We need our own servo motor for the wrist and elbow axes of our mid-size robots, about 10,000 a year. The bought one costs too much and we can't get spares fast enough. Targets: 11 N m at stall, 30 N m peak and 2.5 kW at 3000 rpm, rated on the usual 305 x 305 x 12.7 mm aluminium plate in still 40 °C air, with no fan. The inverter has a 560 V link and gives 30 A at most. With the power off the motor must hold 14 N m. The controller supplies 24 V for the brake and reads a two-pole resolver and a Pt1000. The harness has one 6-pin and one 12-pin M23 plug, both coming from behind.

It bolts to the gearbox with an IEC 60072 FF130 face: 110 mm pilot, 3.5 long, into an H7 recess, and four M8 screws on a 130 mm circle, put in from the motor side with a long key. The gearbox's O-ring seals on the motor's face, with oil up to 100 °C behind it. The shaft end is 24 k6 x 50 with an 8 x 7 x 40 key and an M8 end thread. The pinion pushes sideways with 730 N at the middle of that end, and a fifth of that along the shaft. I want 12,000 h from the bearings at full load and speed. The arm leaves a pocket 130 mm square and 280 mm deep behind the face, with 115 mm above the axis for the plugs. Every kilo costs payload: aim for 7 kg, and 9 kg is the most the arm takes. IP65, air from -15 to 40 °C. A fitter must be able to turn the axis by hand with the brake released.

Works cost should stay under 280 euros. We machine, wind and assemble ourselves, and have the usual suppliers for foundry work, forging, presswork, moulding, profiles, sintering, sheet metal, boards and heat treatment.

## Design

## What the joint asks for

At 3000 rpm, 2.5 kW is 2500 / 314 = 8 N m. Three cases size the motor: 11 N m at stall for heat, 30 N m for current and the torque path, and 730 N on the shaft end for the bearings.

With no fan, heat leaves through the housing and the mounting face, so the stator must sit tightly in metal. The pocket is long and narrow, so winding, brake and resolver stand in line.

## Choices that set the layout

| Choice | Taken | Alternative | Why it loses |
|---|---|---|---|
| Winding | 12 tooth coils, 10 poles; turn about 195 mm | Distributed, 6 poles | A 60° span at radius 42 is 44 mm a head, so a turn is at least 238 mm: 22% more copper resistance |
| Body | Extrusion between two castings | One die-cast pot | The shrink fit strains the wall to 213 MPa; cast A380 yields near 160 |
| Locating bearing | Rear, beside the brake | Front | 180 mm of aluminium to the brake's seat x 100 K x 11.7e-6 = 0.21 mm more growth than the shaft's, in a brake gap of 0.25. From the rear it is 17 mm and 0.02 |
| Brake | Permanent magnet | Spring-applied, two friction faces | Needs 14 / (2 x 0.3 x 0.033) = 707 N of springs, which its coil must pull back across an open gap, with a disc that has play on its spline |
| Body bolts | From the rear, blind threads in the front flange | From the front | Their sunk heads would cut into the gearbox O-ring's land and leave 1.9 of its 3.7 mm |

The lengths are 22 for the front flange, 153 for the stator housing, 43 for the rear housing and 31 for the cover: 249 mm behind the face. Corner channels along the body let the key reach the M8 screws.

## Torque, current and heat

The stack is 70 mm long with a 68 mm bore. Each coil has 35 turns of 1.1 mm wire, four coils in series to a phase. I estimate 1.20 N m/A, so stall takes 11 / 1.20 = 9.2 A. Peak torque takes about 27.5 A, as the iron saturates. At 3000 rpm the line voltage is 1.20 x 314 / √3 = 218 V before the winding's own drop, well below the link's 560 / √2 = 396 V.

A phase has 140 turns x 0.195 m x 0.0172 / 0.95 = 0.49 ohm cold. Copper loss at stall is then 3 x 9.2² x 0.49 = 124 W cold and about 185 W hot. The estimated hot spot is 154 °C, against 155 for class F. At full speed the iron heats the winding too: five pole pairs give 250 Hz, and eddy loss in 0.5 mm sheet is (0.5 / 0.35)² = 2 times that in 0.35, so the sheet is 0.35.

The magnets are 4 mm arcs on the rotor core under a 0.3 mm glass bandage, which leaves a running gap of 0.7 mm. The core has five windows, which save about 0.5 kg.

## Keeping the stator tight in aluminium

The stack's rim is 107.23 in a 107 H6 bore. With the winding at its limit the seat is near 129 °C, and aluminium outgrows steel by 107 x 109 K x 11.7e-6 = 0.14 mm. Punching scatter (0.055) and the bore's tolerance (0.022) take the rest but for 0.017 mm. On a 2.8 mm wall that presses with 0.017 / 107 x 69,000 x 2.8 / 53.5 = 0.6 MPa, which at a friction of 0.15 still holds about 100 N m.

At -15 °C the grip reaches 0.33 mm at most. The wall at the channel roots is 2.8 mm thick and sees about 0.33 / 107 x 69,000 = 213 MPa, if the strain is even round the seat. So the housing is 6061-T6 (240 MPa) and not the easier 6063-T6 (170). The walls at the flats are 5 mm, though, so the thin roots strain more and may yield: their stress must be worked out before release, and the roots thickened if it passes 240.

## Bearings and shaft

The bearing centres are 190.5 mm apart, and the load acts 45.5 mm ahead of the front one. The front bearing takes 730 x 236 / 190.5 = 904 N, about 920 with the rotor's weight; the rear takes 174 N. A 6006 with a rating of 13.2 kN lasts (13.2 / 0.92)³ x 10⁶ / 180,000 = 16,400 h. It floats under a 100 N wave spring. The 6203 at the rear is clamped on both rings and also takes 146 + 100 N along the shaft. That makes 0.56 x 174 + 1.7 x 246 = 516 N, which at a rating of 9.6 kN gives over 30,000 h.

Bending stress is highest where the rotor core starts: 174 N x 159 mm on 24 mm is 20 MPa, and 30 N m adds 11 of shear. With both tripled for knurl and keyway that is √(60² + 3 x 33²) = 83 MPa, against a fatigue strength near 250. C45 is ample; the interfaces and bearings set the diameters.

## Brake and its gap

The magnets pull the armature on with an estimated 1400 N. At a friction of 0.3 and a mean radius of 33 mm that is 13.9 N m. The coil, 24 V and 0.75 A, cancels the field, and a flat spring lifts the plate. That spring also carries the torque, without play. A picked shim sets the gap of 0.25 mm.

## Closing and bolting the body

Radial O-rings of 1.5 mm cord sit in 1.2 mm glands, squeezed 20%. The body and cover screws stand outside them and need no seals.

Each M5 tie bolt is tightened to 4 N m, about 4 kN. With everything 100 K warmer, the aluminium stretches it by 0.22 mm and adds up to 3.9 kN: 7.9 kN / 14.2 mm² = 560 MPa. Class 10.9 (830 MPa proof) has room; class 8.8 (580) has almost none. But under the 8 mm head 7.9 kN / 28 mm² is 280 MPa, above the A380's yield. The seat may set and the bolt slacken, so head and seat must become wider.

## Pieces at 10,000 a year

The cost aim favours tools over cutting time, and one die for both laminations: the rotor's sheet, 59.6 mm across its ribs, falls out of the stator's 68 mm bore.

| Piece | Material | Process | What it asks of the shape |
|---|---|---|---|
| Front flange, rear housing, cover | A380 | Die-cast, machined, painted | 1° draft, 1.5° on most cores, 0.6 mm stock on seats |
| Stator housing | 6061-T6 | Extruded, sawn, bored, broached | One section; bore extruded at 104 |
| Laminations, 200 + 200 | M270-35A | Stamped, bonded | Rotor sheet inside stator bore |
| Slot liner, wedge | PPSU | Extruded, cut | One section each |
| Coil former | PPS-GF40 | Moulded | Drafted cheeks and posts |
| Coils | Copper | Wound on the teeth | 3.2 mm lane for the needle |
| Connection board | FR4 | Etched, six layers | Ring behind the coils |
| Shaft | C45 | Turned, milled, hardened, ground | Relief grooves |
| Tie bolt | 23MnB4 | Headed, rolled, hardened | Shank at rolling diameter |
| Bearing retainer | S355 | Stamped, zinc plated | Flat |

Bearings, magnets, brake, frameless resolver, connectors, seals and standard screws are bought.

## Leads past a turning brake

The board joins 24 coil ends into three phases and a star point. The phase leads run back over a cast guard, 1 mm or more outside the armature, and up through the pad into the power connector. Resolver leads come forward through a window in the bearing wall. The Pt1000 lies in a sleeve of reinforced insulation.

## Assembly and service

1. Wind and impregnate the stator, then drop it into the housing at 180 °C.
2. Fit bearing, retainer and brake body in the rear housing. Pick the shim.
3. Press the rear housing on the finished rotor, tighten the lock nut and gauge the brake stroke.
4. Fit the front flange, feed in the rotor with the rear end, and tighten the tie bolts.
5. Fit seal, resolver and connectors. Set the resolver and close the cover.

The resolver's slots turn it 36° each way, a full pole pair in all, so neither rotor needs clocking. Two notches help to pry the cover off. Behind it, a 6 mm hexagon socket turns the shaft.

## Check against the brief

| Target | Verdict |
|---|---|
| 11 N m stall and 2.5 kW on the plate | To be tested with the stronger brake in, as its coil may add heat; about 1 K of margin at the stall hot spot with the one drawn. The hot spots at stall and at 2.5 kW must first be worked out with the new one, and the stack lengthened if they pass 155 °C |
| 30 N m within 30 A | To be tested; estimate 27.5 A, just inside the power connector's 28 A |
| Hold 14 N m | Not met: 13.9 by estimate; brake rated 14, with no margin. Shim steps and bearing play can open the gap to 0.48 mm, where the pull is only about 50 N, and the arm could drop. Before release, the brake drawn here must give way to a stronger one that holds 14 N m with margin, hot and worn, and surely pulls in from its widest gap; 1.2 kg and 31 mm are free for it |
| 730 N, 12,000 h | Met by fatigue life: 16,400 h at the front bearing, over 30,000 h at the rear. The life of the grease in the sealed bearings, with the motor hot, is to be tested |
| 130 square, 280 deep | Met: 118 and 249 mm; the stronger brake may add up to 31 to the length |
| 115 mm above the axis | Met: 100 mm with caps on |
| 7 kg aim, 9 kg limit | Aim missed, limit met: about 7.8 kg, estimated, before the stronger brake. Question to the buyer: can the payload give up these 0.8 kg and what that brake adds? |
| FF130 face, shaft end | The brief's sizes met; the pilot is js7, since our lathe doesn't hold the standard's j6, and the bolt holes are 9 mm, not its 10; the buyer has yet to say whether the gearbox takes both |
| 560 V link, 24 V, resolver, Pt1000, M23 plugs | Met by the bought parts' ratings; the winding's insulation is to be tested |
| IP65, -15 to 40 °C air, 100 °C oil | To be tested; FKM seals |
| Turn by hand | Met, with the cover off and 24 V on the brake; the arm must be propped first |
| 10,000 a year | The processes suit it; the hours on our own machines are still to be added up |
| 280 euros | Not costed, which must be done with the stronger brake before release; served by the shared die, castings and extrusions |

design.py (build123d, millimetres) builds the pieces and their assembly, and ends with product, the parts list, where each made piece names the folder of its shop programs. Its other words: bodies: what moves as one, the first standing still; joins: how the copies of a body hold; joints: a tree, each at 0 in the pose drawn; after: joints that move first; holds_by: the pair that keeps a setting, or hand, or load; stops: copies that meet at the end of a range; cables: drawn only; order: each copy with the way it comes from, and how far; show: about six seconds of the product at work; stands: false if it is held, hung or bolted down; mounted: what a wall, door or bench holds; bends: pressed aside as the other moves; part_of: the larger machine; carries: the load of its use; yearly: how many are made in a year; spec: the ratings, loads, sizes and flows of such a product; drives: what moves each axis; tolerances: datums, sizes and fits that matter, by piece. Part 1 of 3:

FILE: design.py
"""Robot axis servo motor: 12 slots, 10 poles, permanent-magnet holding brake and resolver.

The round pieces are built about z. In the motor's frame z runs from the mounting face toward
the drive end, y points up to the connectors, and the power connector stands at -x.
"""
import math
from functools import cache

from build123d import *


# Outline of the frame
FRAME = 118  # the castings across flats, at their parting lines
BODY = 117  # the extrusion across flats
FLAT = 63  # width of each flat
LOBE_BEVEL = (4, 2)  # bevel beside a flat: across, down
CHANNEL_ROOT = 38  # where the walls of a corner channel would meet, on both axes
CHANNEL_R = 10
LOBE_R = 3  # rounded lobes, from the rear parting line back
LOBE_WALL, HOLLOW_END, HOLLOW_R = 2.2, 2.5, 1  # the hollow of each lobe: its wall, narrow end and corners
LOBE_SCREW = (30.5, 53)
BESIDE_SCREW = 26.4  # where the core of a lobe ends beside a thread
FLANGE_L, HOUSING_L, REAR_L, COVER_L = 22, 153, 43, 31
Z_HOUSING = -FLANGE_L
Z_REAR = Z_HOUSING - HOUSING_L
Z_COVER = Z_REAR - REAR_L

# Die castings
DRAFT, CORE_DRAFT = 1, 1.5
STOCK = 0.6  # on faces that are machined
WALL = 2.8
RIB = 2.6
CAST_R = 1.5
LEAD = 0.5  # lead-in chamfers
EDGE = 0.2  # broken edges, and the mould shift at the rear housing's parting line
BURR = 0.3  # chamfer on the castings' cut edges that a hand meets

# Spigots, with radial O-rings
SPIGOT_D, COVER_SPIGOT_D, SPIGOT_L = 109, 106, 6
SPIGOT_PLAY = 0.04
CORD = 1.5
GLAND_W, GLAND_DEEP = 2, 1.2

# A spring pin at each end of the stator housing clocks the castings to it
DOWEL_AT, DOWEL_LOBE, BESIDE_DOWEL = (16.5, 55.3), 2, 20  # as in the first lobe; the lobe that it stands in; where that lobe's hollow starts
DOWEL_D, DOWEL_L, DOWEL_OUT, DOWEL_WALL = 3, 10, 4, 0.6  # ISO 8752
DOWEL_HOLE, DOWEL_HOLE_L, DOWEL_CORE_L = 3.3, 5, 12  # in the castings; the front flange's is cored deeper

# Front flange: IEC 60072 FF130
PILOT_D, PILOT_L = 110, 3.5
PILOT_FIT = "js7"  # for the standard's H7 recess; its j6 is closer than the lathe holds
PILOT_RECESS_D = PILOT_D + 2 * (STOCK - WALL)
BOLT_CIRCLE, BOLT_HOLE = 130, 9
EAR_T, EAR_CUT = 10, 8
EAR_CORNER_R, EAR_EDGE_R = 2, 1
WASHER_SEAT_D = 16.8  # a flat seat for an ISO 7089 M8 washer
EAR_BLEND = [(0, 0, 0), (9, 2.2, 0), (11.3, 4.2, -0.4), (12, 6.5, -1)]  # the channel flares into the ear: ahead of the seam, flat wider by, root out by
FLANGE_RIBS, FLANGE_WEB, FLANGE_HUB_D = 8, 3, 62
FLANGE_RIB_H = (5, 10)  # ahead of the web and behind it
FACE_WALL = 3.5  # ahead of the cored lobes; the mounting face is unbroken from the pilot to the bolt holes, as the land of the gearbox's O-ring
EAR_POCKET_AT, EAR_POCKET_D, EAR_POCKET_L = (38.5, 53.5), 6, 4  # cores the ear on each side of its hole

# Tie bolts: M5 of class 10.9 with a small socket head under the cover's foot, at 4 N m with thread lock
TIE_D, TIE_L, TIE_THREAD_L, TIE_SHANK_D = 5, 200, 20, 4.5
TIE_HEAD_D, TIE_SOCKET_AF, TIE_SOCKET_L = 8, 4, 2.8
TIE_HOLE, TIE_SINK_D, TIE_SINK = 5.3, 8.5, 6
TIE_PIN_D, TIE_PIN_L = 4.6, (18, 24)  # they core its hole from the front and from the rear
M5_SINK = 6.4  # countersink of an M5 thread

# Bearings and seal: bore, outside, width, and the size and number of balls
FRONT_BEARING = (30, 55, 13, 7.1, 11)  # 6006, floats
REAR_BEARING = (17, 40, 12, 6.7, 8)  # 6203, locates the shaft: both of its rings are clamped
SEAT_GRIP = 0.01  # a k5 or k6 seat over its nominal size
SEAL = (30, 42, 7)
SEAL_TRACK_D, SEAL_TRACK_L = 29.96, 12  # the front bearing passes over it without a scratch
WAVE_SPRING = (46, 54.6, 2.4)  # 4.8 high when free
SPRING_SHIM = (45, 55, 0.5)  # DIN 988, picked by thickness: sets the spring's height, and keeps its crests off the aluminium
BEARING_SHIM = (17, 24, 1)  # DIN 988, picked by thickness: between brake hub and rear bearing, it sets the brake's gap within 0.05
Z_SEAL_BOSS = -1.5  # boss and seal lie behind the shaft's shoulder, clear of the pinion
Z_SEAL = Z_SEAL_BOSS - LEAD - SEAL[2]
Z_FRONT_BEARING = -27
Z_SPRING_SEAT = Z_FRONT_BEARING + FRONT_BEARING[2] + WAVE_SPRING[2] + SPRING_SHIM[2]
SEAL_SHOULDER_D = 36

# Clamps of the rear bearing
RETAINER_D, RETAINER_BORE, RETAINER_T, RETAINER_SCREW_R = 58, 34, 2, 24.5
RETAINER_NIP = 0.2  # the outer ring stands out of its seat by this, and the screws spring the plate over it
NUT_THREAD, NUT_D, NUT_FACE_D, NUT_L, NUT_SLOT = (17, 1), 28, 24, 5, (4, 2)  # DIN 981 KM3, at 20 N m with thread lock

# Rear housing, z from its front face
REAR_PARTING = -27
REAR_WALL = (-24.5, -28)  # the bearing wall's two faces
BRAKE_SEAT, BRAKE_RIM = -25, -22.5
REAR_BEARING_SEAT = -42
POCKET_D, POCKET_FLOOR = RETAINER_D + 1, REAR_BEARING_SEAT + REAR_BEARING[2] - RETAINER_NIP  # the retainer lies under the brake
RESOLVER_SEAT = -49
BRAKE_BOSS, EARTH_BOSS = -32.5, -35
REAR_HUB_D, REAR_RIB_H = 47, 7
M3_BOSS_D, M4_BOSS_D, SPOT_FACE_D = 7, 8.5, 10
WINDOW_R, WINDOW_W, WINDOW_ARC = 46.5, 8.4, 30  # lead windows in the bearing wall
GUARD_R, GUARD_T, GUARD_ARC, GUARD_TOP = 38.5, 3.4, 80, 5.5  # a wall between the leads and the turning armature
EARTH_AT = (41, 172)  # radius and angle of the inner earth screw
EARTH_LUG_TURN = 70
STRAP_AT = (24.7, -37.3)  # M5 for an outer earth strap
PAD_TOP, PAD_W, PAD_L = 59.5, 58, 27
LEAD_HOLE, LEAD_HOLE_TO = 16, 43  # cored by a slide
TIE_LOBE_WEB, COVER_LOBE_WEB = (-19.5, -26), (-21.5, -24.5)  # between the cores of a lobe
LOBE_PIN, LOBE_PIN_L = (32.8, 47.4), 13.5  # lightens the lobe beside a thread
TIE_LOBE_PIN, TIE_LOBE_PIN_D, TIE_LOBE_PIN_L = (-33, 47), 4.4, (18, 23)  # and beside a tie bolt: in the front flange, and here

# Cover, z from its seat
COVER_FOOT = 6
COVER_BASE_D, COVER_END_D = 101, 71
COVER_BASE_R, COVER_END_R = 4, 4
COVER_WALL = 2.2
COVER_HOLE, COVER_SCREW_L = 4.5, 16
PRY_D, PRY_TO, PRY_DEEP, PRY_ANGLES = 10, 55.5, 1.5, (0, 270)  # notches for a screwdriver, in the far side and the underside

# Stator
SLOTS, SHEET, SHEETS = 12, 0.35, 200
STACK = SHEET * SHEETS
Z_STACK = -52  # its front face
Z_STACK_END = Z_STACK - STACK
STATOR_D, STATOR_BORE = 107, 68
STATOR_GRIP = 0.23  # shrunk in at 180 C; it stays tight with the winding at the limit of class F
STATOR_SCATTER = 0.055  # each way on the punched rim, die wear included
HOUSING_BORE = 104  # as extruded; all of it is bored out
SHOULDER_D, SHOULDER_L, HEAD_ROOM_D = 106, 3, 108  # the stack's stop, and the bore behind it, which keeps 4 of air to the board's pads
TAB_W, TAB_TO, TAB_PLAY = 4, 54.1, (0.05, 0.15)  # clocks the stack in a broached keyway; play at its sides and its tip
TOOTH_W, SLOT_MOUTH, SLOT_R = 8, 3.2, 0.5  # a winding needle of 2.4 passes the mouth
SLOT_FROM, SLOT_TO = 35.2, 48.2  # along the tooth, from the axis
PEGS, PEG_AT, PEG_HOLE, PEG_D, PEG_L = 4, 50.3, 2.5, 2, 2.5
LINER_T, LINER_OUT, LINER_LIP = 0.5, 2, 3.7
WEDGE_T, WEDGE_W, WEDGE_FROM, WEDGE_TO, WEDGE_OUT = 0.8, 5, 36.5, 49.2, 6  # its foot shuts the slot over the liner's lips, its web parts the two coils
FORMER_D, FORMER_T, FORMER_H = 105, 1.8, 13.5
FORMER_POST, FORMER_CHEEK_W = (2, 7), 14
COPPER_D, WIRE = 1.1, 1.18  # bare, and over the enamel
WIRE_PITCH, LEVELS = 1.2, (10, 10, 9, 6, 1)  # wires side by side in each layer, stepped like the slot: 35 turns, and a lane of 3.2 for the needle
HEAD_RISE = 0.8  # at the front head the wire climbs by this over each crossing
COIL_OUT = 2.5  # the straight runs pass the stack by this
COIL_JOG, COIL_JOG_R, COIL_JOG_ANGLE = 1.4, 1.5, 45  # the first end steps out past the coil's head
BOARD_D, BOARD_BORE, BOARD_T = 104, 70, 2
TAIL_HOLE, TERMINAL_HOLE, SENSOR_HOLE = 1.4, 1.8, 3
TERMINAL_R, TERMINAL_ANGLES = 37.8, (110, 55, 129)  # U, V, W: in this sequence the shaft turns clockwise, seen on the drive end (IEC 60034-8)
SENSOR_D, SENSOR_L, SENSOR_LEAD_D = 1.6, 10, 0.8
SLEEVE_D, SLEEVE_IN, SLEEVE_OUT = 2.6, 15, 10  # reinforced insulation round the sensor and its leads: how far it reaches into the slot, and past the board
SENSOR_TOOTH = 0  # no track of the board crosses the slot beside it

# Rotor
POLES, MAGNET_ROWS, MAGNET_T, MAGNET_ARC = 10, 2, 4, 30
CORE_D, CORE_BORE, CORE_GRIP = 58, 24, 0.08
CORE_RIB_W, CORE_RIB_H = 2.8, 0.8
CORE_WINDOWS, CORE_HUB_D, CORE_RIM_D, CORE_SPOKE = 5, 30, 48, 3
BANDAGE_T = 0.3  # leaves a running gap of 0.7

# Shaft
SHAFT_END_D, SHAFT_END_L = 24, 50  # DIN 748, k6, with its shoulder in the plane of the mounting face
COLLAR_D, COLLAR_L, CORE_STOP_D, WAIST_D = 35, 3, 28, 22
RELIEF_W, RELIEF_DEEP = 1.5, 0.25  # at the ground shoulders
HUB_SEAT_D, HUB_PLAY, HUB_OVERHANG = 18, 0.02, 2  # the hub reaches past its seat, so that the nut clamps it
DRIVE_KEY, HUB_KEY = (8, 7, 40, 4), (6, 6, 20, 3.5)  # DIN 6885 A: width, height, length, depth in the shaft
KEY_GRIP = 0.03  # P9 keyways: one cutter finishes both flanks, and its offset is set by a gauge
KEYWAY_PLACE = 0.025  # each way, of a flank from the shaft's axis
END_THREAD = (8, 19)  # DIN 332 centre hole
SOCKET_AF, SOCKET_L = 6, 6  # for turning the axis by hand
RING_T, RING_L = 0.75, 10  # tolerance ring

# Brake, z from its mounting face
BRAKE_D, BRAKE_BORE, BRAKE_L = 75, 32, 34
BRAKE_BACK, BRAKE_WALL, BRAKE_CORE_D = 6, 4, 48
BRAKE_POLES = (2.6, 3)  # outer and inner pole face: 1400 N on the seated armature, 50 N across a gap of 0.5
BRAKE_SHUNT_GAP = 0.3  # brass between core and pole flange, which keeps the magnets' flux in the armature until the coil draws it off
BRAKE_LEADS_AT, BRAKE_COIL_TO, BRAKE_FACE = 9.5, 18.5, 26
BRAKE_OUTLET = 142  # beside the guard
BRAKE_MAGNETS, BRAKE_MAGNET_T, BRAKE_MAGNET_L, BRAKE_MAGNET_ARC = 6, 2, 6.5, 57
ARMATURE_T, ARMATURE_BORE = 4, 44
BRAKE_STROKE = 0.25  # 0.48 at most, with the shim's step and the bearing's own play
BRAKE_SPRING = (46, 58, 0.9)
RIVETS, RIVET_D = 3, 3.5
HUB_D, HUB_FLANGE_D = 29, 62
BRAKE_SCREW_R, BRAKE_SCREW_L = 33, 12
Z_BRAKE = Z_REAR + BRAKE_SEAT
Z_HUB = Z_BRAKE + BRAKE_L

# Resolver, size 15, z from its flange's seat
RESOLVER_D, RESOLVER_BORE, RESOLVER_L, RESOLVER_PILOT = 36.5, 25, 20, 1.5
RESOLVER_FLANGE_D, RESOLVER_FLANGE_T, RESOLVER_SCREW_R = 58, 2.5, 25
RESOLVER_SHAFT_D, RESOLVER_GAP, RESOLVER_OUTLET = 12, 0.4, 30
RESOLVER_SWING = 360 / POLES  # each way: one pole pair in all, so neither rotor needs clocking on the shaft
PLUG, PLUG_FROM, SOCKET_WALL, SOCKET_TO = (8, 12, 4), 19.5, 0.9, 24  # its six-way plug: long, wide, high; radii
Z_REAR_BEARING = Z_REAR + REAR_BEARING_SEAT
Z_RESOLVER = Z_REAR + RESOLVER_SEAT
Z_SHAFT_TAIL = Z_RESOLVER - RESOLVER_L - 1

# M23 angled connectors: z up from the pad, the mouth toward -x
CONNECTOR_PITCH, CONNECTOR_AT = 31, -16
FOOT_W, FOOT_T, FOOT_H, FOOT_HOLES = 25.7, 3.5, 8, 19.8
NECK_D, NECK_H, SWIVEL_D, PASSAGE_D = 21, 10.5, 18.5, 16
COLUMN_D, BARREL_D, BARREL_H, BARREL_L = 22.6, 25, 27.5, 22.5
BACK_D, BACK_FROM, LID_FROM = 26.4, 19.5, 5.3
LID_SCREW_AT, LID_SCREW, LID_LUG = 10.2, (2.5, 6, 4.7), (6, 34, 37.5)  # screw: thread, length, head; the lug that it goes into: width, from, to
TOP_RIB_AT, SEAM = 3, 0.3
SPANNER_FLAT, SPANNER_AT, MARK_AT = (6.4, 9), 10.7, 18
NOSE_D, NOSE_L, BARREL_BORE = 23, 17, 20  # M23 x 1
INSERT_FROM, INSERT_L, PIN_OUT = 15, 13, (3, 9)
POWER_PIN_D, SIGNAL_PIN_D = 2, 1
CAP_D, CAP_L, CAP_RIM_D, CAP_RIM_L, CAP_RIBS = 24.4, 19.5, 26, 4.5, 30
SMALL_SCREW_L, M3_HOLE = 8, 3.4

LABEL, LABEL_AT, LABEL_T = (32, 64), -138, 0.15
TRIANGLE_SIDE, TRIANGLE_R = 28, 1.5

PITCHES = {2.5: 0.45, 3: 0.5, 4: 0.7, 5: 0.8, 8: 1.25}
TAP_DRILLS = {3: 2.5, 4: 3.3, 5: 4.2, 8: 6.8}
RUN_OUTS = {3: 0.9, 4: 2, 5: 2.4, 8: 3.8}  # drilled beyond the thread
TAP_DEPTHS = {"connector": 5.3, "resolver": 7, "retainer": 7, "earth": 6.5, "strap": 7, "cover": 11.5, "tie": 12}
DRILL_POINT = 140
ON_BASE = (Align.CENTER, Align.CENTER, Align.MIN)
ON_TOP = (Align.CENTER, Align.CENTER, Align.MAX)


def tan(degrees):
    return math.tan(math.radians(degrees))


def turned(point, degrees):
    c, s = math.cos(math.radians(degrees)), math.sin(math.radians(degrees))
    return (point[0] * c - point[1] * s, point[0] * s + point[1] * c, *point[2:])


def polar(radius, degrees):
    return turned((radius, 0), degrees)


def pattern(point, count):
    return [turned(point, 360 * k / count) for k in range(count)]


COVER_SCREWS = pattern(LOBE_SCREW, 4)
TIE_BOLTS = pattern((-LOBE_SCREW[0], LOBE_SCREW[1]), 4)
TIE_LOBE_PINS = pattern(TIE_LOBE_PIN, 4)
FLANGE_HOLES = pattern(polar(BOLT_CIRCLE / 2, 45), 4)
EAR_POCKETS = pattern(EAR_POCKET_AT, 4) + pattern(EAR_POCKET_AT[::-1], 4)
BRAKE_SCREWS = pattern((0, -BRAKE_SCREW_R), 3)
RESOLVER_SCREWS = pattern((0, RESOLVER_SCREW_R), 3)
RETAINER_SCREWS = pattern((0, RETAINER_SCREW_R), 3)
DOWEL = turned(DOWEL_AT, 90 * DOWEL_LOBE)
PINNED_LOBE = [COVER_SCREWS[DOWEL_LOBE]]
OTHER_LOBES = [screw for screw in COVER_SCREWS if screw not in PINNED_LOBE]
PRY_NOTCHES = [polar(PRY_TO + PRY_D / 2, angle) for angle in PRY_ANGLES]
CONNECTORS = [-CONNECTOR_PITCH / 2, CONNECTOR_PITCH / 2]  # power, signal
FOOT_SCREWS = pattern((FOOT_HOLES / 2, FOOT_HOLES / 2), 4)
WINDOW_ANGLES = [math.degrees(math.acos(x / WINDOW_R)) for x in CONNECTORS]
TOOTH_ANGLES = [360 * (k + 0.5) / SLOTS for k in range(SLOTS)]
POWER_PINS = pattern((0, 5.5), 6)  # M23, 5 + PE: 1, 2, earth, 4, 5, 6
SIGNAL_PINS = pattern((0, 6.5), 9) + pattern((0, -2.6), 3)
COIL_FIRST = (SLOT_TO - LINER_T - 0.6, TOOTH_W / 2 + LINER_T + 0.6)  # the first turn: along the tooth, and across
SENSOR_AT = (SLOT_TO - LINER_T - SLEEVE_D / 2, -(COIL_FIRST[1] + (len(LEVELS) - 2) * WIRE_PITCH + WIRE / 2 + SLEEVE_D / 2))


def outline(points, plane=Plane.XY):
    """A polygon on the plane; a third number rounds that corner."""
    area = sum(a[0] * b[1] - b[0] * a[1] for a, b in zip(points, points[1:] + points[:1]))
    with BuildSketch(plane) as shape:
        Polygon(*[p[:2] for p in (points if area > 0 else points[::-1])], align=None)
        for p in points:
            if len(p) == 3:
                fillet(shape.vertices().sort_by_distance((p[0], p[1], 0))[0], p[2])
    return shape.sketch


def section(points):
    """Half a section about z, from (radius, z) corners."""
    return outline(points, Plane.XZ)


def ring(bore, outside, z0, z1):
    return section([(bore / 2, z0), (outside / 2, z0), (outside / 2, z1), (bore / 2, z1)])


def sector(inner, outer, degrees):
    """Part of an annulus, about +x."""
    with BuildSketch() as shape:
        Circle(outer)
        Circle(inner, mode=Mode.SUBTRACT)
        Polygon((0, 0), polar(2 * outer, -degrees / 2), (2 * outer, 0), polar(2 * outer, degrees / 2), align=None, mode=Mode.INTERSECT)
    return shape.sketch


def drafted(sketch, start, end, degrees=CORE_DRAFT):
    """The sketch at height start, narrowing with draft to the height end."""
    way = math.copysign(1, end - start)
    with BuildPart() as prisms:
        for face in sketch.faces():
            with BuildPart() as prism:
                extrude(face, abs(end - start), dir=(0, 0, way))
                draft(prism.faces().filter_by(Plane.XY, reverse=True), Plane((0, 0, 0), z_dir=(0, 0, way)), degrees)
    return prisms.part.moved(Pos(0, 0, start))


def drill_depth(thread, deep):
    return deep + RUN_OUTS[thread]


def tapped_hole(thread, deep):
    """A blind thread from z = 0 down, with the tap drill's run-out and point."""
    core, floor = TAP_DRILLS[thread] / 2, -drill_depth(thread, deep)
    with BuildPart() as hole:
        revolve(section([(0, 1), (thread / 2, 1), (thread / 2, -deep), (core, -deep), (core, floor), (0, floor - core / tan(DRILL_POINT / 2))]), Axis.Z)
    return hole.part


def plain_hole(d, deep):
    """A blind hole from z = 0 down, with the drill's point."""
    with BuildPart() as hole:
        revolve(section([(0, 1), (d / 2, 1), (d / 2, -deep), (0, -deep - d / 2 / tan(DRILL_POINT / 2))]), Axis.Z)
    return hole.part


def facing_aft(places, z):
    """For holes that go in from the rear."""
    return [Location((x, y, z), (180, 0, 0)) for x, y in places]


def frame_outline(grow=0, bevelled=True):
    """Four flats and four corner channels, through which a key reaches the flange bolts."""
    half, wall, root = BODY / 2 + grow, FLAT / 2 + LOBE_BEVEL[0] + grow, CHANNEL_ROOT + grow
    lobe = [(half, FLAT / 2 + grow / 4, 1.5), (half - LOBE_BEVEL[1], wall, 2)] if bevelled else [(half, wall - 0.5, LOBE_R)]
    corner = lobe + [(root, root, CHANNEL_R)] + [(y, x, r) for x, y, r in lobe[::-1]]
    return outline([turned(p, 90 * k) for k in range(4) for p in corner])


def lobe_hollows(screws, inner, start=None, side=None):
    """The hollow of each lobe in which one of these screws stands, outside the radius inner.

    start and side cut it short, measured from the middle of the flat."""
    top = BODY / 2 - LOBE_WALL
    start = start or math.sqrt(inner ** 2 - (top - HOLLOW_END) ** 2)
    flank = [(side, top), (side, CHANNEL_ROOT)] if side else [(FLAT / 2 + LOBE_BEVEL[0] - LOBE_WALL, top, 2.5), (CHANNEL_ROOT - LOBE_WALL, CHANNEL_ROOT)]
    with BuildSketch() as hollow:
        add(outline([(start, CHANNEL_ROOT), (start, top), *flank]))
        Circle(inner, mode=Mode.SUBTRACT)
        fillet([corner for face in hollow.faces() for corner in sharp_corners(face)], HOLLOW_R)
    with BuildSketch() as hollows:
        for k in range(4):
            if turned(LOBE_SCREW, 90 * k) in screws:
                add(hollow.sketch, rotation=90 * k)
            if turned((-LOBE_SCREW[0], LOBE_SCREW[1]), 90 * k) in screws:
                add(hollow.sketch.mirror(Plane.YZ), rotation=90 * k)
    return hollows.sketch


def sharp_corners(face):
    edges = face.outer_wire().order_edges()
    return [face.vertices().sort_by_distance(edge @ 0)[0] for before, edge in zip(edges[-1:] + edges[:-1], edges) if (before % 1).get_angle(edge % 0) > 1]


def core_pin(d, deep):
    """A tapered pin from z = 0 down."""
    with BuildPart() as pin:
        Cone(d / 2 - deep * tan(CORE_DRAFT), d / 2, deep, align=ON_TOP)
    return pin.part


def spigot_cut(diameter, seat, way):
    """What the lathe takes from round a spigot that stands on a seat: its fit, O-ring groove, lead-in and both faces."""
    r, mid, end = (diameter - SPIGOT_PLAY) / 2, SPIGOT_L / 2, SPIGOT_L
    floor, inner = diameter / 2 - GLAND_DEEP, diameter / 2 - WALL - 1
    points = [(FRAME, 0), (r, 0), (r, mid - GLAND_W / 2), (floor, mid - GLAND_W / 2), (floor, mid + GLAND_W / 2), (r, mid + GLAND_W / 2),
              (r, end - LEAD), (r - LEAD, end), (inner, end), (inner, end + 2), (FRAME, end + 2)]
    return section([(radius, seat + way * z) for radius, z in points])


def channel(z, wider, out):
    """One corner channel of the front flange, reaching past the casting."""
    half, flat, root = BODY / 2, FLAT / 2 + wider, CHANNEL_ROOT + out
    lobe = [(half + LOBE_BEVEL[1], flat - LOBE_BEVEL[0] + wider / 2), (half - LOBE_BEVEL[1], flat + LOBE_BEVEL[0] - wider / 2, 2)]
    return outline([(FRAME * 0.6, FRAME * 0.6), *lobe, (root, root, CHANNEL_R), *[(p[1], p[0], *p[2:]) for p in lobe[::-1]]], Plane.XY.offset(z))


def flange_outline():
    with BuildSketch() as plate:
        Rectangle(FRAME, FRAME)
        chamfer(plate.vertices(), EAR_CUT)
        fillet(plate.vertices(), EAR_CORNER_R)
    return plate.sketch


@cache
def front_flange_casting():
    web_rear = Z_SPRING_SEAT - STOCK
    web_front = web_rear + FLANGE_WEB + STOCK
    seal, bearing, neck = SEAL[1] / 2 - STOCK, FRONT_BEARING[1] / 2 - STOCK, SEAL_SHOULDER_D / 2 - STOCK
    pilot, spigot = PILOT_D / 2 + STOCK, SPIGOT_D / 2 + STOCK
    tip, end, lean = PILOT_L + STOCK, Z_HOUSING - SPIGOT_L - STOCK, tan(CORE_DRAFT)
    inside, recess, hub, boss = SPIGOT_D / 2 - WALL, PILOT_RECESS_D / 2, FLANGE_HUB_D / 2, SEAL[1] / 2 + WALL + 0.5
    with BuildPart() as casting:
        add(drafted(flange_outline(), STOCK, Z_HOUSING - STOCK, DRAFT))
        with BuildPart(mode=Mode.PRIVATE) as corner:
            loft([channel(Z_HOUSING + z, wider, out) for z, wider, out in [(-2, -0.5, -0.1)] + EAR_BLEND[1:]], ruled=True)
            with Locations((*FLANGE_HOLES[0], -EAR_T)):
                Cone(WASHER_SEAT_D / 2 + FLANGE_L * tan(DRAFT), WASHER_SEAT_D / 2, FLANGE_L, align=ON_TOP)
        with PolarLocations(0, 4):
            add(corner.part, mode=Mode.SUBTRACT)
        rims = casting.edges(Select.NEW).filter_by_position(Axis.Z, Z_HOUSING, -EAR_T + EDGE)
        fillet(rims, EAR_EDGE_R)
        Cylinder(inside + 2, 4 * FLANGE_L, mode=Mode.SUBTRACT)
        # Pilot, web, seal boss, bearing hub and spigot
        revolve(section([
            (neck, (web_front + web_rear) / 2), (neck + 0.1, Z_SEAL + STOCK), (seal - 0.2, Z_SEAL + STOCK, 0.8), (seal + 0.1, Z_SEAL_BOSS), (boss, Z_SEAL_BOSS, 1),
            (boss + (Z_SEAL_BOSS - web_front) * lean, web_front, CAST_R), (recess + (web_front - tip) * lean, web_front, CAST_R), (recess, tip),
            (pilot - 0.1, tip), (pilot, STOCK), (pilot, Z_HOUSING + 1), (spigot, Z_HOUSING - STOCK), (spigot - 0.15, end), (inside, end),
            (inside + (end - web_rear) * lean, web_rear, CAST_R), (hub + (web_rear - end) * lean, web_rear, CAST_R), (hub, end + STOCK, 1),
            (bearing + 0.15, end + STOCK), (bearing - 0.4, web_rear, 0.8), (neck + 0.1, web_rear)]), Axis.Z)
        with BuildSketch(mode=Mode.PRIVATE) as front_ribs:
            with PolarLocations((seal + inside + WALL) / 2, FLANGE_RIBS, 180 / FLANGE_RIBS):
                Rectangle(inside - seal, RIB + 0.2)
        add(drafted(front_ribs.sketch, web_front - 1, web_front + FLANGE_RIB_H[0]))
        with BuildSketch(mode=Mode.PRIVATE) as rear_ribs:
            with PolarLocations((hub + inside) / 2, FLANGE_RIBS, 180 / FLANGE_RIBS):
                Rectangle(inside - hub + 2.5, RIB + 0.4)
        add(drafted(rear_ribs.sketch, web_rear + 1, web_rear - FLANGE_RIB_H[1]))
        # Cored lobes and holes
        for hollows in (lobe_hollows(OTHER_LOBES, spigot + 0.1), lobe_hollows(PINNED_LOBE, spigot + 0.1, start=BESIDE_DOWEL), lobe_hollows(TIE_BOLTS, spigot + 0.1, side=BESIDE_SCREW)):
            add(drafted(hollows, Z_HOUSING - STOCK, -FACE_WALL), mode=Mode.SUBTRACT)
        for places, d, deep in ((facing_aft(TIE_BOLTS, Z_HOUSING - STOCK), TAP_DRILLS[5] - 0.4, LOBE_PIN_L), (facing_aft(TIE_LOBE_PINS, Z_HOUSING - STOCK), TIE_LOBE_PIN_D, TIE_LOBE_PIN_L[0]),
                                ([(x, y, STOCK) for x, y in FLANGE_HOLES], BOLT_HOLE - 0.6, EAR_T - 1.5), ([(x, y, STOCK) for x, y in EAR_POCKETS], EAR_POCKET_D, EAR_POCKET_L),
                                (facing_aft([DOWEL], Z_HOUSING - STOCK), DOWEL_D, DOWEL_CORE_L)):
            with Locations(*places):
                add(core_pin(d, deep), mode=Mode.SUBTRACT)
    return casting.part


def make_front_flange():
    seal, bearing, neck, pilot = SEAL[1] / 2, FRONT_BEARING[1] / 2, SEAL_SHOULDER_D / 2, PILOT_D / 2
    mouth = Z_HOUSING - SPIGOT_L
    with BuildPart() as flange:
        add(front_flange_casting())
        revolve(spigot_cut(SPIGOT_D, Z_HOUSING, -1), Axis.Z, mode=Mode.SUBTRACT)
        # Mounting face and pilot
        revolve(section([(FRAME, 0), (pilot, 0), (pilot, PILOT_L - LEAD), (pilot - LEAD, PILOT_L), (0, PILOT_L), (0, 2 * PILOT_L), (FRAME, 2 * PILOT_L)]), Axis.Z, mode=Mode.SUBTRACT)
        # Seal seat H8 and bearing seat H7
        revolve(section([(0, Z_SEAL_BOSS), (seal + LEAD, Z_SEAL_BOSS), (seal, Z_SEAL_BOSS - 2 * LEAD), (seal, Z_SEAL), (neck, Z_SEAL), (neck, Z_SPRING_SEAT), (bearing, Z_SPRING_SEAT),
                         (bearing, mouth + LEAD), (bearing + LEAD, mouth), (0, mouth)]), Axis.Z, mode=Mode.SUBTRACT)
        with Locations(*facing_aft(FLANGE_HOLES, -EAR_T)):
            Cylinder(BOLT_HOLE / 2, EAR_T + 1, align=ON_TOP, mode=Mode.SUBTRACT)
            Cone(0, BOLT_HOLE / 2 + LEAD, BOLT_HOLE / 2 + LEAD, align=ON_TOP, mode=Mode.SUBTRACT)
        # Threads of the tie bolts and the spring pin's hole
        with Locations(*facing_aft(TIE_BOLTS, Z_HOUSING)):
            add(tapped_hole(TIE_D, TAP_DEPTHS["tie"]), mode=Mode.SUBTRACT)
            Cone(0, M5_SINK / 2, M5_SINK / 2, align=ON_TOP, mode=Mode.SUBTRACT)
        with Locations(*facing_aft([DOWEL], Z_HOUSING)):
            add(plain_hole(DOWEL_HOLE, DOWEL_HOLE_L), mode=Mode.SUBTRACT)
        # The mounting face's rim and mouths, and the pilot's inner edge, are broken
        mounting = flange.faces().filter_by(Plane.XY).filter_by_position(Axis.Z, -EDGE, EDGE)[0]
        chamfer([edge for edge in mounting.edges() if (edge @ 0).length > pilot + LEAD], BURR)
        with Locations((0, 0, PILOT_L)):
            Cone(PILOT_RECESS_D / 2 - LEAD, PILOT_RECESS_D / 2 + BURR, LEAD + BURR, align=ON_TOP, mode=Mode.SUBTRACT)
    return flange.part


def housing_profile():
    with BuildSketch() as profile:
        add(frame_outline())
        Circle(HOUSING_BORE / 2, mode=Mode.SUBTRACT)
        add(lobe_hollows(OTHER_LOBES + TIE_BOLTS, SPIGOT_D / 2 + 2), mode=Mode.SUBTRACT)  # the tie bolts run in four of them
        add(lobe_hollows(PINNED_LOBE, SPIGOT_D / 2 + 2, start=BESIDE_DOWEL), mode=Mode.SUBTRACT)
    return profile.sketch


def housing_bores():
    """Corners (radius, z) from each end inward: spigot seat and stator seat from the front, spigot seat and room for the winding's head from the rear."""
    spigot, seat, stop, room, deep = SPIGOT_D / 2, STATOR_D / 2, SHOULDER_D / 2, HEAD_ROOM_D / 2, SPIGOT_L + 1
    shoulder = Z_STACK_END - Z_HOUSING
    front = [(spigot + LEAD, 0), (spigot, -2 * LEAD), (spigot, -deep), (seat, -deep - 2), (seat, shoulder), (stop, shoulder), (stop, shoulder - SHOULDER_L - 1)]
    rear = [(spigot + LEAD, -HOUSING_L), (spigot, 2 * LEAD - HOUSING_L), (spigot, deep - HOUSING_L), (room, deep + 1 - HOUSING_L), (room, shoulder - SHOULDER_L - 1), (stop, shoulder - SHOULDER_L)]
    return front, rear


def make_stator_housing():
    """z = 0 is its front face."""
    with BuildPart() as housing:
        extrude(housing_profile(), HOUSING_L, dir=(0, 0, -1))
        # Bores, keyway and the spring pins' holes
        for bore in housing_bores():
            revolve(section([(0, bore[0][1]), *bore, (0, bore[-1][1])]), Axis.Z, mode=Mode.SUBTRACT)
        Box(TAB_W + 2 * TAB_PLAY[0], TAB_TO + TAB_PLAY[1], HOUSING_L, align=(Align.CENTER, Align.MIN, Align.MAX), mode=Mode.SUBTRACT)
        with Locations(DOWEL, *facing_aft([DOWEL], -HOUSING_L)):
            add(plain_hole(DOWEL_D, DOWEL_L - DOWEL_OUT), mode=Mode.SUBTRACT)
    return housing.part


def slide_pins():
    """They core the lead holes from above, and start the two threads that stand in the thickest lobe."""
    places = [(x, CONNECTOR_AT, LEAD_HOLE, PAD_TOP - LEAD_HOLE_TO) for x in CONNECTORS]
    places += [(CONNECTORS[1] + FOOT_HOLES / 2, CONNECTOR_AT - FOOT_HOLES / 2, TAP_DRILLS[3], 6.5), (*STRAP_AT, TAP_DRILLS[5] - 0.2, 8.5)]
    with BuildPart() as pins:
        for x, z, d, deep in places:
            with Locations(Location((x, PAD_TOP + 1, z), (-90, 0, 0))):
                add(core_pin(d, deep + 1))
    return pins.part


def pad_sections():
    """z of the pad's front end, of the parting line and of its rear end, and what the draft takes from the pad there."""
    return [(z, abs(z - REAR_PARTING) * tan(DRAFT) - EDGE) for z in (CONNECTOR_AT + PAD_L / 2, REAR_PARTING, CONNECTOR_AT - PAD_L / 2)]


@cache
def rear_housing_casting():
    """z = 0 is its front face, once that is turned."""
    front, rear = REAR_WALL
    spigot, inside, lean = SPIGOT_D / 2 + STOCK, SPIGOT_D / 2 - WALL, tan(CORE_DRAFT)
    tip, end, nose = SPIGOT_L + STOCK, -REAR_L - STOCK, RESOLVER_SEAT - STOCK
    bearing, lip, brake = REAR_BEARING[1] / 2 - STOCK, RESOLVER_D / 2 - STOCK, BRAKE_D / 2 - STOCK
    mouth, hub, grow = COVER_SPIGOT_D / 2 - STOCK, REAR_HUB_D / 2, (FRAME - BODY) / 2
    pocket, floor, back = POCKET_D / 2 - STOCK, POCKET_FLOOR + STOCK, POCKET_FLOOR - RIB
    with BuildPart() as casting:
        add(drafted(frame_outline(grow), REAR_PARTING, STOCK, DRAFT))
        add(drafted(frame_outline(grow - EDGE, bevelled=False), REAR_PARTING, end, DRAFT))
        # Connector pad
        pad = PAD_TOP + STOCK
        loft([outline([(-PAD_W / 2 + k, BODY / 2 - 1), (PAD_W / 2 - k, BODY / 2 - 1), (PAD_W / 2 - k, pad - k), (-PAD_W / 2 + k, pad - k)], Plane.XY.offset(z))
              for z, k in pad_sections()], ruled=True)
        Cylinder(inside + 1.5, 4 * REAR_L, mode=Mode.SUBTRACT)
        # Spigot, brake rim, bearing wall, retainer's pocket and hub
        revolve(section([
            (spigot - 0.15, tip), (spigot, STOCK), (spigot, end), (mouth + 0.1, end), (mouth + 0.1 + (end - rear) * lean, rear, CAST_R),
            (pocket + WALL + 1, rear, CAST_R), (pocket + WALL + 0.5, back, CAST_R), (hub + (back - nose) * lean, back, CAST_R), (hub, nose),
            (lip + 0.1, nose), (lip, REAR_BEARING_SEAT + STOCK), (bearing - 0.3, REAR_BEARING_SEAT + STOCK, 0.8),
            (bearing + 0.2, front), (brake, front, 0.8), (brake + 0.1, BRAKE_RIM), (brake + 3, BRAKE_RIM, 0.8), (brake + 3.1, front, 0.8),
            (inside + (front - tip) * lean, front, 1), (inside, tip)]), Axis.Z)
        with BuildSketch(mode=Mode.PRIVATE) as guard:
            add(sector(GUARD_R, GUARD_R + GUARD_T, GUARD_ARC), rotation=90)
            fillet(guard.vertices(), 1.2)
        add(drafted(guard.sketch, front - 1, GUARD_TOP, DRAFT))
        # Ribs and screw bosses behind the wall
        with BuildSketch(mode=Mode.PRIVATE) as ribs:
            with PolarLocations((hub + mouth) / 2, len(RESOLVER_SCREWS), 90):
                Rectangle(mouth - hub + 2, RIB + 0.4)
        add(drafted(ribs.sketch, rear + 1, rear - REAR_RIB_H))
        for places, top, across in ((RESOLVER_SCREWS, nose, M3_BOSS_D), (BRAKE_SCREWS, BRAKE_BOSS - STOCK, M4_BOSS_D), ([polar(*EARTH_AT)], EARTH_BOSS - STOCK, M4_BOSS_D)):
            with Locations(*[(x, y, top) for x, y in places]):
                Cone(across / 2, across / 2 + (rear + 1 - top) * lean, rear + 1 - top, align=ON_BASE)
        revolve(section([(0, floor), (pocket - 0.2, floor, 0.8), (pocket, front), (0, front)]), Axis.Z, mode=Mode.SUBTRACT)
        # Windows for the resolver leads and the earth lead
        with BuildSketch(mode=Mode.PRIVATE) as windows:
            for angle in WINDOW_ANGLES:
                add(sector(WINDOW_R - WINDOW_W / 2, WINDOW_R + WINDOW_W / 2, WINDOW_ARC), rotation=angle)
            fillet(windows.vertices(), CAST_R)
        add(drafted(windows.sketch, front + 1.5, rear - 2), mode=Mode.SUBTRACT)
        # Each lobe is cored from both ends; under the pad the cores keep clear of its threads and lead holes
        fore, aft, clear = spigot + 0.1, COVER_SPIGOT_D / 2 + 1.8, LOBE_SCREW[0] - BESIDE_SCREW
        beside_head, beside_pad = LOBE_SCREW[0] - TIE_SINK_D / 2 - LOBE_WALL, CONNECTORS[1] + FOOT_HOLES / 2 + WALL
        before_pad, behind_pad = [CONNECTOR_AT + way * (FOOT_HOLES / 2 + 3.5) for way in (1, -1)]
        for hollows, face, web in (
                (lobe_hollows(OTHER_LOBES[1:], fore), STOCK, COVER_LOBE_WEB[0]), (lobe_hollows(COVER_SCREWS[:1], fore), STOCK, before_pad),
                (lobe_hollows(PINNED_LOBE, fore, start=BESIDE_DOWEL), STOCK, COVER_LOBE_WEB[0]), (lobe_hollows(COVER_SCREWS, fore, start=beside_pad), STOCK, REAR_PARTING + 0.5),
                (lobe_hollows(TIE_BOLTS[1:], fore, side=BESIDE_SCREW), STOCK, TIE_LOBE_WEB[0]), (lobe_hollows(TIE_BOLTS[:1], fore, side=BESIDE_SCREW), STOCK, before_pad),
                (lobe_hollows(COVER_SCREWS[1:], aft, side=BESIDE_SCREW), end, COVER_LOBE_WEB[1]), (lobe_hollows(COVER_SCREWS[:1], aft, side=STRAP_AT[0] - clear), end, behind_pad - 1.5),
                (lobe_hollows(TIE_BOLTS[1:], aft, side=beside_head), end, TIE_LOBE_WEB[1]), (lobe_hollows(TIE_BOLTS[:1], aft, side=beside_head), end, behind_pad)):
            add(drafted(hollows, face, web), mode=Mode.SUBTRACT)
        for places, d, deep in (([(x, y, STOCK) for x, y in TIE_LOBE_PINS], TIE_LOBE_PIN_D, TIE_LOBE_PIN_L[1]), ([(x, y, STOCK) for x, y in TIE_BOLTS], TIE_PIN_D, TIE_PIN_L[0]),
                                (facing_aft(TIE_BOLTS, end), TIE_PIN_D, TIE_PIN_L[1]), (facing_aft(TIE_BOLTS, end), TIE_SINK_D - 1, TIE_SINK),
                                (facing_aft(COVER_SCREWS + pattern(LOBE_PIN, 4), end), TAP_DRILLS[4] - 0.1, LOBE_PIN_L)):
            with Locations(*places):
                add(core_pin(d, deep), mode=Mode.SUBTRACT)
        add(slide_pins(), mode=Mode.SUBTRACT)
    return casting.part


def make_rear_housing():
    brake, pocket, bearing, lip, cover = BRAKE_D / 2, POCKET_D / 2, REAR_BEARING[1] / 2, RESOLVER_D / 2, COVER_SPIGOT_D / 2
    with BuildPart() as housing:
        add(rear_housing_casting())
        revolve(spigot_cut(SPIGOT_D, 0, 1), Axis.Z, mode=Mode.SUBTRACT)
        # Brake seat, retainer's pocket, bearing seat H7 and resolver seat, bored in line
        revolve(section([(0, BRAKE_RIM), (brake + LEAD, BRAKE_RIM), (brake, BRAKE_RIM - LEAD), (brake, BRAKE_SEAT), (pocket, BRAKE_SEAT), (pocket, POCKET_FLOOR),
                         (bearing + LEAD, POCKET_FLOOR), (bearing, POCKET_FLOOR - LEAD), (bearing, REAR_BEARING_SEAT), (lip, REAR_BEARING_SEAT),
                         (lip, RESOLVER_SEAT - 1), (0, RESOLVER_SEAT - 1)]), Axis.Z, mode=Mode.SUBTRACT)
        # Cover seat and resolver face
        deep, clear = SPIGOT_L + 0.5 - REAR_L, cover - 3
        revolve(section([(0, RESOLVER_SEAT), (clear, RESOLVER_SEAT), (clear, deep), (cover, deep), (cover, 2 * LEAD - REAR_L), (cover + LEAD, -REAR_L),
                         (FRAME, -REAR_L), (FRAME, RESOLVER_SEAT - 2), (0, RESOLVER_SEAT - 2)]), Axis.Z, mode=Mode.SUBTRACT)
        # Holes from the front
        with Locations(*[(x, y, POCKET_FLOOR) for x, y in RETAINER_SCREWS]):
            add(tapped_hole(3, TAP_DEPTHS["retainer"]), mode=Mode.SUBTRACT)
        with Locations(DOWEL):
            add(plain_hole(DOWEL_HOLE, DOWEL_HOLE_L), mode=Mode.SUBTRACT)
        # Holes and spot faces from the rear
        with Locations(*facing_aft(TIE_BOLTS, -REAR_L)):
            CounterBoreHole(TIE_HOLE / 2, TIE_SINK_D / 2, TIE_SINK, REAR_L)
        for places, z, thread, use in ((COVER_SCREWS, -REAR_L, 4, "cover"), (RESOLVER_SCREWS, RESOLVER_SEAT, 3, "resolver"), ([polar(*EARTH_AT)], EARTH_BOSS, 4, "earth")):
            with Locations(*facing_aft(places, z)):
                add(tapped_hole(thread, TAP_DEPTHS[use]), mode=Mode.SUBTRACT)
        with Locations(*[(x, y, BRAKE_BOSS) for x, y in BRAKE_SCREWS], (*polar(*EARTH_AT), EARTH_BOSS)):
            Cylinder(SPOT_FACE_D / 2, 1, align=ON_TOP, mode=Mode.SUBTRACT)
        with Locations(*[(x, y, BRAKE_BOSS) for x, y in BRAKE_SCREWS]):
            Hole(COVER_HOLE / 2, BRAKE_SEAT - BRAKE_BOSS)
        # Pad face, its rim and threads from above
        with Locations((0, PAD_TOP, CONNECTOR_AT)):
            Box(PAD_W + 2, 2, PAD_L + 2, align=(Align.CENTER, Align.MIN, Align.CENTER), mode=Mode.SUBTRACT)
        chamfer(housing.faces().filter_by(Plane.XZ).sort_by(Axis.Y)[-1].outer_wire().edges(), BURR)
        with Locations(*[Location((x, PAD_TOP, CONNECTOR_AT), (-90, 0, 0)) for x in CONNECTORS]):
            with Locations(*FOOT_SCREWS):
                add(tapped_hole(3, TAP_DEPTHS["connector"]), mode=Mode.SUBTRACT)
        with Locations(Location((STRAP_AT[0], FRAME / 2, STRAP_AT[1]), (-90, 0, 0))):
            add(tapped_hole(5, TAP_DEPTHS["strap"]), mode=Mode.SUBTRACT)
            Cone(0, M5_SINK / 2, M5_SINK / 2, align=ON_TOP, mode=Mode.SUBTRACT)
    return housing.part


@cache
def cover_casting():
    """z = 0 is its seat, once that is turned."""
    base, end, spigot, tip = COVER_BASE_D / 2, COVER_END_D / 2, COVER_SPIGOT_D / 2 + STOCK, SPIGOT_L + STOCK
    slope = (base - end) / (COVER_L - COVER_FOOT)
    inset, inside = COVER_WALL * math.hypot(1, slope), COVER_SPIGOT_D / 2 - WALL
    knee = -COVER_FOOT - (base - inset - inside + 0.4) / slope
    with BuildPart() as casting:
        add(drafted(frame_outline(0.2, bevelled=False), STOCK, -COVER_FOOT, DRAFT))
        fillet(casting.edges().group_by(Axis.Z)[0], 0.8)
        revolve(section([(0, tip), (spigot - 0.15, tip), (spigot, STOCK, 0.8), (spigot + 1.5, STOCK), (spigot + 1.5, -COVER_FOOT),
                         (base, -COVER_FOOT, COVER_BASE_R), (end, -COVER_L, COVER_END_R), (0, -COVER_L)]), Axis.Z)
        revolve(section([(0, tip), (inside, tip), (inside - 0.4, knee, 3), (end - inset + COVER_WALL * slope, COVER_WALL - COVER_L, 2), (0, COVER_WALL - COVER_L)]), Axis.Z, mode=Mode.SUBTRACT)
    return casting.part


def make_cover():
    with BuildPart() as cover:
        add(cover_casting())
        revolve(spigot_cut(COVER_SPIGOT_D, 0, 1), Axis.Z, mode=Mode.SUBTRACT)
        with Locations(*COVER_SCREWS):
            Hole(COVER_HOLE / 2, COVER_FOOT + 1)
        with Locations(*PRY_NOTCHES):
            Cylinder(PRY_D / 2, PRY_DEEP, align=ON_TOP, mode=Mode.SUBTRACT)
    return cover.part


def make_bearing_retainer():
    """Clamps the rear bearing's outer ring on its seat."""
    with BuildPart() as plate:
        with BuildSketch():
            Circle(RETAINER_D / 2)
            Circle(RETAINER_BORE / 2, mode=Mode.SUBTRACT)
            with Locations(*RETAINER_SCREWS):
                Circle(M3_HOLE / 2, mode=Mode.SUBTRACT)
        extrude(amount=RETAINER_T)
    return plate.part


def on_slot(along, across):
    """From the frame of a tooth to that of the slot beside it."""
    return turned((along, -across), 180 / SLOTS)


def slot_corners():
    """One slot about +x, open to the bore."""
    tip = (SLOT_FROM * math.sin(math.pi / SLOTS) - SLOT_MOUTH / 2) / math.cos(math.pi / SLOTS)
    side = [(STATOR_BORE / 2 - 1.5, SLOT_MOUTH / 2), (*on_slot(SLOT_FROM, tip), 0.3), (*on_slot(SLOT_FROM, TOOTH_W / 2), SLOT_R), (*on_slot(SLOT_TO, TOOTH_W / 2), SLOT_R)]
    return side + [(SLOT_TO / math.cos(math.pi / SLOTS), 0, SLOT_R)] + [(p[0], -p[1], *p[2:]) for p in side[::-1]]


PEG_PLACES = pattern(polar(PEG_AT, 45), PEGS)


def stator_outline():
    with BuildSketch() as rim:
        Circle((STATOR_D + STATOR_GRIP) / 2)
        RectangleRounded(TAB_W, TAB_TO, 0.3, align=(Align.CENTER, Align.MIN))
    return rim.sketch


def make_stator_lamination():
    with BuildPart() as lamination:
        with BuildSketch():
            add(stator_outline())
            Circle(STATOR_BORE / 2, mode=Mode.SUBTRACT)
            with PolarLocations(0, SLOTS):
                add(outline(slot_corners()), mode=Mode.SUBTRACT)
            with Locations(*PEG_PLACES):
                Circle(PEG_HOLE / 2, mode=Mode.SUBTRACT)
        extrude(amount=SHEET)
    return lamination.part


def liner_corners(inset):
    """The corners of the liner's outer face (inset 0) or inner face, from lip to lip."""
    near, far, flank, radius = SLOT_FROM + inset, SLOT_TO - inset, TOOTH_W / 2 + inset, 2 * LINER_T - inset
    side = [on_slot(near, TOOTH_W / 2 + LINER_LIP), (*on_slot(near, flank), radius), (*on_slot(far, flank), radius)]
    return side + [(far / math.cos(math.pi / SLOTS), 0, radius)] + [(p[0], -p[1], *p[2:]) for p in side[::-1]]


def liner_profile():
    return outline(liner_corners(0) + liner_corners(LINER_T)[::-1])


def make_slot_liner():
    with BuildPart() as liner:
        extrude(liner_profile(), STACK / 2 + LINER_OUT, both=True)
    return liner.part


def wedge_profile():
    """A T about +x."""
    half = [(WEDGE_FROM, WEDGE_W / 2, EDGE), (WEDGE_FROM + WEDGE_T, WEDGE_W / 2, EDGE), (WEDGE_FROM + WEDGE_T, WEDGE_T / 2, WEDGE_T / 2), (WEDGE_TO, WEDGE_T / 2, EDGE)]
    return outline(half + [(x, -y, r) for x, y, r in half[::-1]])


def make_slot_wedge():
    """Slot closure and phase separator in one, pushed along the needle's lane after winding."""
    with BuildPart() as wedge:
        extrude(wedge_profile(), STACK / 2 + WEDGE_OUT, both=True)
    return wedge.part

def make_coil_former():
    """Lies on an end of the stack, on z = 0. Each tooth has a saddle for the coil's head, a cheek at the bore and a post for the board."""
    half, crown, lean = TOOTH_W / 2, COIL_OUT + COIL_FIRST[1] - WIRE / 2, 0.2
    with BuildPart(mode=Mode.PRIVATE) as tooth:
        with BuildSketch(Plane.YZ.offset(SLOT_FROM - 0.5)):
            add(outline([(-half, FORMER_T), (half, FORMER_T), (half - 0.1, crown, half - 0.2), (0.1 - half, crown, half - 0.2)]))
        extrude(amount=SLOT_TO - SLOT_FROM + 1)
        for near, far, wide in ((STATOR_BORE / 2, SLOT_FROM, FORMER_CHEEK_W), (SLOT_TO, SLOT_TO + FORMER_POST[0], FORMER_POST[1])):
            loft([outline([(near + k, k - wide / 2), (far - k, k - wide / 2), (far - k, wide / 2 - k), (near + k, wide / 2 - k)], Plane.XY.offset(z))
                  for z, k in ((FORMER_T, 0), (FORMER_H, lean * 0.75))])
    with BuildPart(mode=Mode.PRIVATE) as hollow:
        loft([outline([(FORMER_T - half, 0), (half - FORMER_T, 0), (half - FORMER_T - 0.15, crown - FORMER_T, half - FORMER_T - 0.3), (FORMER_T + 0.15 - half, crown - FORMER_T, half - FORMER_T - 0.3)],
                      Plane((x, 0, 0), x_dir=(0, 1, 0), z_dir=(1, 0, way * 0.03))) for x, way in ((SLOT_FROM + 0.2, -1), (SLOT_TO, 1))])
    with BuildPart() as former:
        with BuildSketch():
            Circle(FORMER_D / 2)
            Circle(STATOR_BORE / 2 - 0.1, mode=Mode.SUBTRACT)
            with PolarLocations(0, SLOTS):
                add(outline(slot_corners()), mode=Mode.SUBTRACT)
        extrude(amount=FORMER_T)
        with PolarLocations(0, SLOTS, TOOTH_ANGLES[0]):
            add(tooth.part)
            add(hollow.part, mode=Mode.SUBTRACT)
        with Locations(*PEG_PLACES):
            Cone(PEG_D / 2 - 0.1, PEG_D / 2, PEG_L, align=ON_TOP)
    return former.part


COIL_HALF = STACK / 2 + COIL_OUT
COIL_TIP = -(STACK / 2 + FORMER_H + BOARD_T + 1)
COIL_JOG_AT = -(STACK / 2 + LINER_OUT + 0.7)  # corner of the step nearer the stack


def coil_heads():
    """Each half turn round an end of the tooth, in winding order: the run that it leaves, the run that it enters (along the tooth, and across), and its z.

    The wire changes level and layer at the front head, and passes straight over the rear one."""
    def run(level, layer, side):
        return (COIL_FIRST[0] - level * WIRE_PITCH, side * (COIL_FIRST[1] + layer * WIRE_PITCH))

    places = [(level, layer) for layer, count in enumerate(LEVELS) for level in list(range(count))[::-1 if layer % 2 else 1]]
    heads = []
    for here, following in zip(places, places[1:]):
        crossings = here[1] + following[1] + (abs(here[0] - following[0]) > 1)
        heads += [(run(*here, -1), run(*following, 1), COIL_HALF + crossings * HEAD_RISE), (run(*following, 1), run(*following, -1), -COIL_HALF)]
    return heads[:-1]


COIL_ENDS = [(COIL_FIRST[0] + COIL_JOG, -COIL_FIRST[1]), coil_heads()[-1][1]]


def make_stator_coil():
    """Enamelled wire round the tooth at +x, the middle of the stack at z = 0; both ends stand out at the rear."""
    heads = coil_heads()
    first, _, top = heads[0]
    with BuildPart() as coil:
        with BuildLine() as wire:
            FilletPolyline((*COIL_ENDS[0], COIL_TIP), (*COIL_ENDS[0], COIL_JOG_AT - COIL_JOG / tan(COIL_JOG_ANGLE)), (*first, COIL_JOG_AT), (*first, top), radius=COIL_JOG_R)
            for (a, b, z), end in zip(heads, [head[2] for head in heads[1:]] + [COIL_TIP]):
                ThreePointArc((*a, z), ((a[0] + b[0]) / 2, (a[1] + b[1]) / 2, z + math.copysign(math.dist(a, b) / 2, z)), (*b, z))
                Line((*b, z), (*b, end))
        with BuildSketch(Plane((*COIL_ENDS[0], COIL_TIP))):
            Circle(WIRE / 2)
        sweep(path=wire.wire())
    return coil.part


TERMINALS = [polar(TERMINAL_R, angle) for angle in TERMINAL_ANGLES]
SENSOR_PLACE = turned(SENSOR_AT, TOOTH_ANGLES[SENSOR_TOOTH])


def make_connection_board():
    """Joins the coil ends into three phases and the star point."""
    with BuildPart() as board:
        with BuildSketch():
            Circle(BOARD_D / 2)
            Circle(BOARD_BORE / 2, mode=Mode.SUBTRACT)
            with Locations(*[turned(end, angle) for angle in TOOTH_ANGLES for end in COIL_ENDS]):
                Circle(TAIL_HOLE / 2, mode=Mode.SUBTRACT)
            with Locations(*TERMINALS):
                Circle(TERMINAL_HOLE / 2, mode=Mode.SUBTRACT)
            with Locations(SENSOR_PLACE):
                Circle(SENSOR_HOLE / 2, mode=Mode.SUBTRACT)
        extrude(amount=BOARD_T)
    return board.part


def make_temperature_sensor():
    with BuildPart() as sensor:
        Cylinder(SENSOR_D / 2, SENSOR_L, align=ON_BASE)
    return sensor.part


def make_sensor_sleeve():
    """z = 0 is the rear face of the stack. It is shut at the end that lies in the slot."""
    outside, inside, mouth = SLEEVE_D / 2, SENSOR_D / 2, -(FORMER_H + BOARD_T + SLEEVE_OUT)
    with BuildPart() as sleeve:
        revolve(section([(inside, mouth), (outside, mouth), (outside, SLEEVE_IN + 1, 0.8), (0, SLEEVE_IN + 1), (0, SLEEVE_IN), (inside, SLEEVE_IN)]), Axis.Z)
    return sleeve.part


def rotor_outline():
    """The core's rim, with a rib between each two magnets."""
    with BuildSketch() as rim:
        Circle(CORE_D / 2)
        with PolarLocations(CORE_D / 2, POLES):
            RectangleRounded(2 * CORE_RIB_H, CORE_RIB_W, 0.3)
    return rim.sketch


def rotor_windows():
    with BuildSketch() as windows:
        Circle(CORE_RIM_D / 2)
        Circle(CORE_HUB_D / 2, mode=Mode.SUBTRACT)
        with PolarLocations(CORE_RIM_D / 2, CORE_WINDOWS):
            Rectangle(CORE_RIM_D, CORE_SPOKE, mode=Mode.SUBTRACT)
        fillet(windows.vertices(), 2)
    return windows.sketch


def make_rotor_lamination():
    with BuildPart() as lamination:
        with BuildSketch():
            add(rotor_outline())
            add(rotor_windows(), mode=Mode.SUBTRACT)
            Circle(CORE_BORE / 2, mode=Mode.SUBTRACT)
        extrude(amount=SHEET)
    return lamination.part


def make_rotor_magnet():
    with BuildPart() as magnet:
        extrude(sector(CORE_D / 2, CORE_D / 2 + MAGNET_T, MAGNET_ARC), STACK / MAGNET_ROWS)
    return magnet.part


def make_rotor_bandage():
    with BuildPart() as bandage:
        revolve(ring(CORE_D + 2 * MAGNET_T, CORE_D + 2 * (MAGNET_T + BANDAGE_T), 0, STACK), Axis.Z)
    return bandage.part


Z_HUB_TAIL = Z_REAR_BEARING + REAR_BEARING[2] + BEARING_SHIM[2]
Z_REAR_SHOULDER = Z_HUB_TAIL + HUB_OVERHANG
Z_NUT_THREAD, Z_RESOLVER_ROTOR = Z_REAR_BEARING - 0.5, Z_RESOLVER - 0.5
Z_RING = Z_RESOLVER_ROTOR - 4
HUB_L = Z_HUB - Z_HUB_TAIL
# Each step of the shaft, from the drive end: diameter, where it ends, and the chamfer by which it is entered
SHAFT_STEPS = {
    "drive end": (SHAFT_END_D + SEAT_GRIP, 0, LEAD), "seal track": (SEAL_TRACK_D, -SEAL_TRACK_L, LEAD), "front journal": (FRONT_BEARING[0] + SEAT_GRIP, Z_FRONT_BEARING, LEAD),
    "collar": (COLLAR_D, Z_FRONT_BEARING - COLLAR_L, EDGE), "core stop": (CORE_STOP_D, Z_STACK, EDGE), "core seat": (CORE_BORE + CORE_GRIP, Z_STACK_END - 2, LEAD),
    "waist": (WAIST_D, Z_HUB, EDGE), "hub seat": (HUB_SEAT_D - HUB_PLAY, Z_REAR_SHOULDER, 0.3), "rear journal": (REAR_BEARING[0] + SEAT_GRIP, Z_REAR_BEARING, 0),
    "thread": (NUT_THREAD[0], Z_RESOLVER_ROTOR, LEAD), "resolver seat": (RESOLVER_SHAFT_D - 0.04, Z_SHAFT_TAIL, LEAD)}
# Grooves: floor diameter, front flank, width. Reliefs for the grinding wheel and the thread, and the tolerance ring's bed
SHAFT_GROOVES = [(SHAFT_END_D - 2 * RELIEF_DEEP, RELIEF_W, RELIEF_W), (FRONT_BEARING[0] - 2 * RELIEF_DEEP, Z_FRONT_BEARING + RELIEF_W, RELIEF_W),
                 (HUB_SEAT_D - 2 * RELIEF_DEEP, Z_HUB, RELIEF_W), (REAR_BEARING[0] - 2 * RELIEF_DEEP, Z_REAR_SHOULDER, RELIEF_W),
                 (NUT_THREAD[0] - 1.5 * NUT_THREAD[1], Z_NUT_THREAD + 2 * NUT_THREAD[1], 2 * NUT_THREAD[1]), (RESOLVER_SHAFT_D - 2 * RING_T, Z_RING + 0.1, RING_L + 0.2)]
KEYWAYS = [(DRIVE_KEY, SHAFT_END_D, SHAFT_END_L / 2), (HUB_KEY, HUB_SEAT_D - HUB_PLAY, (Z_HUB + Z_REAR_SHOULDER) / 2)]
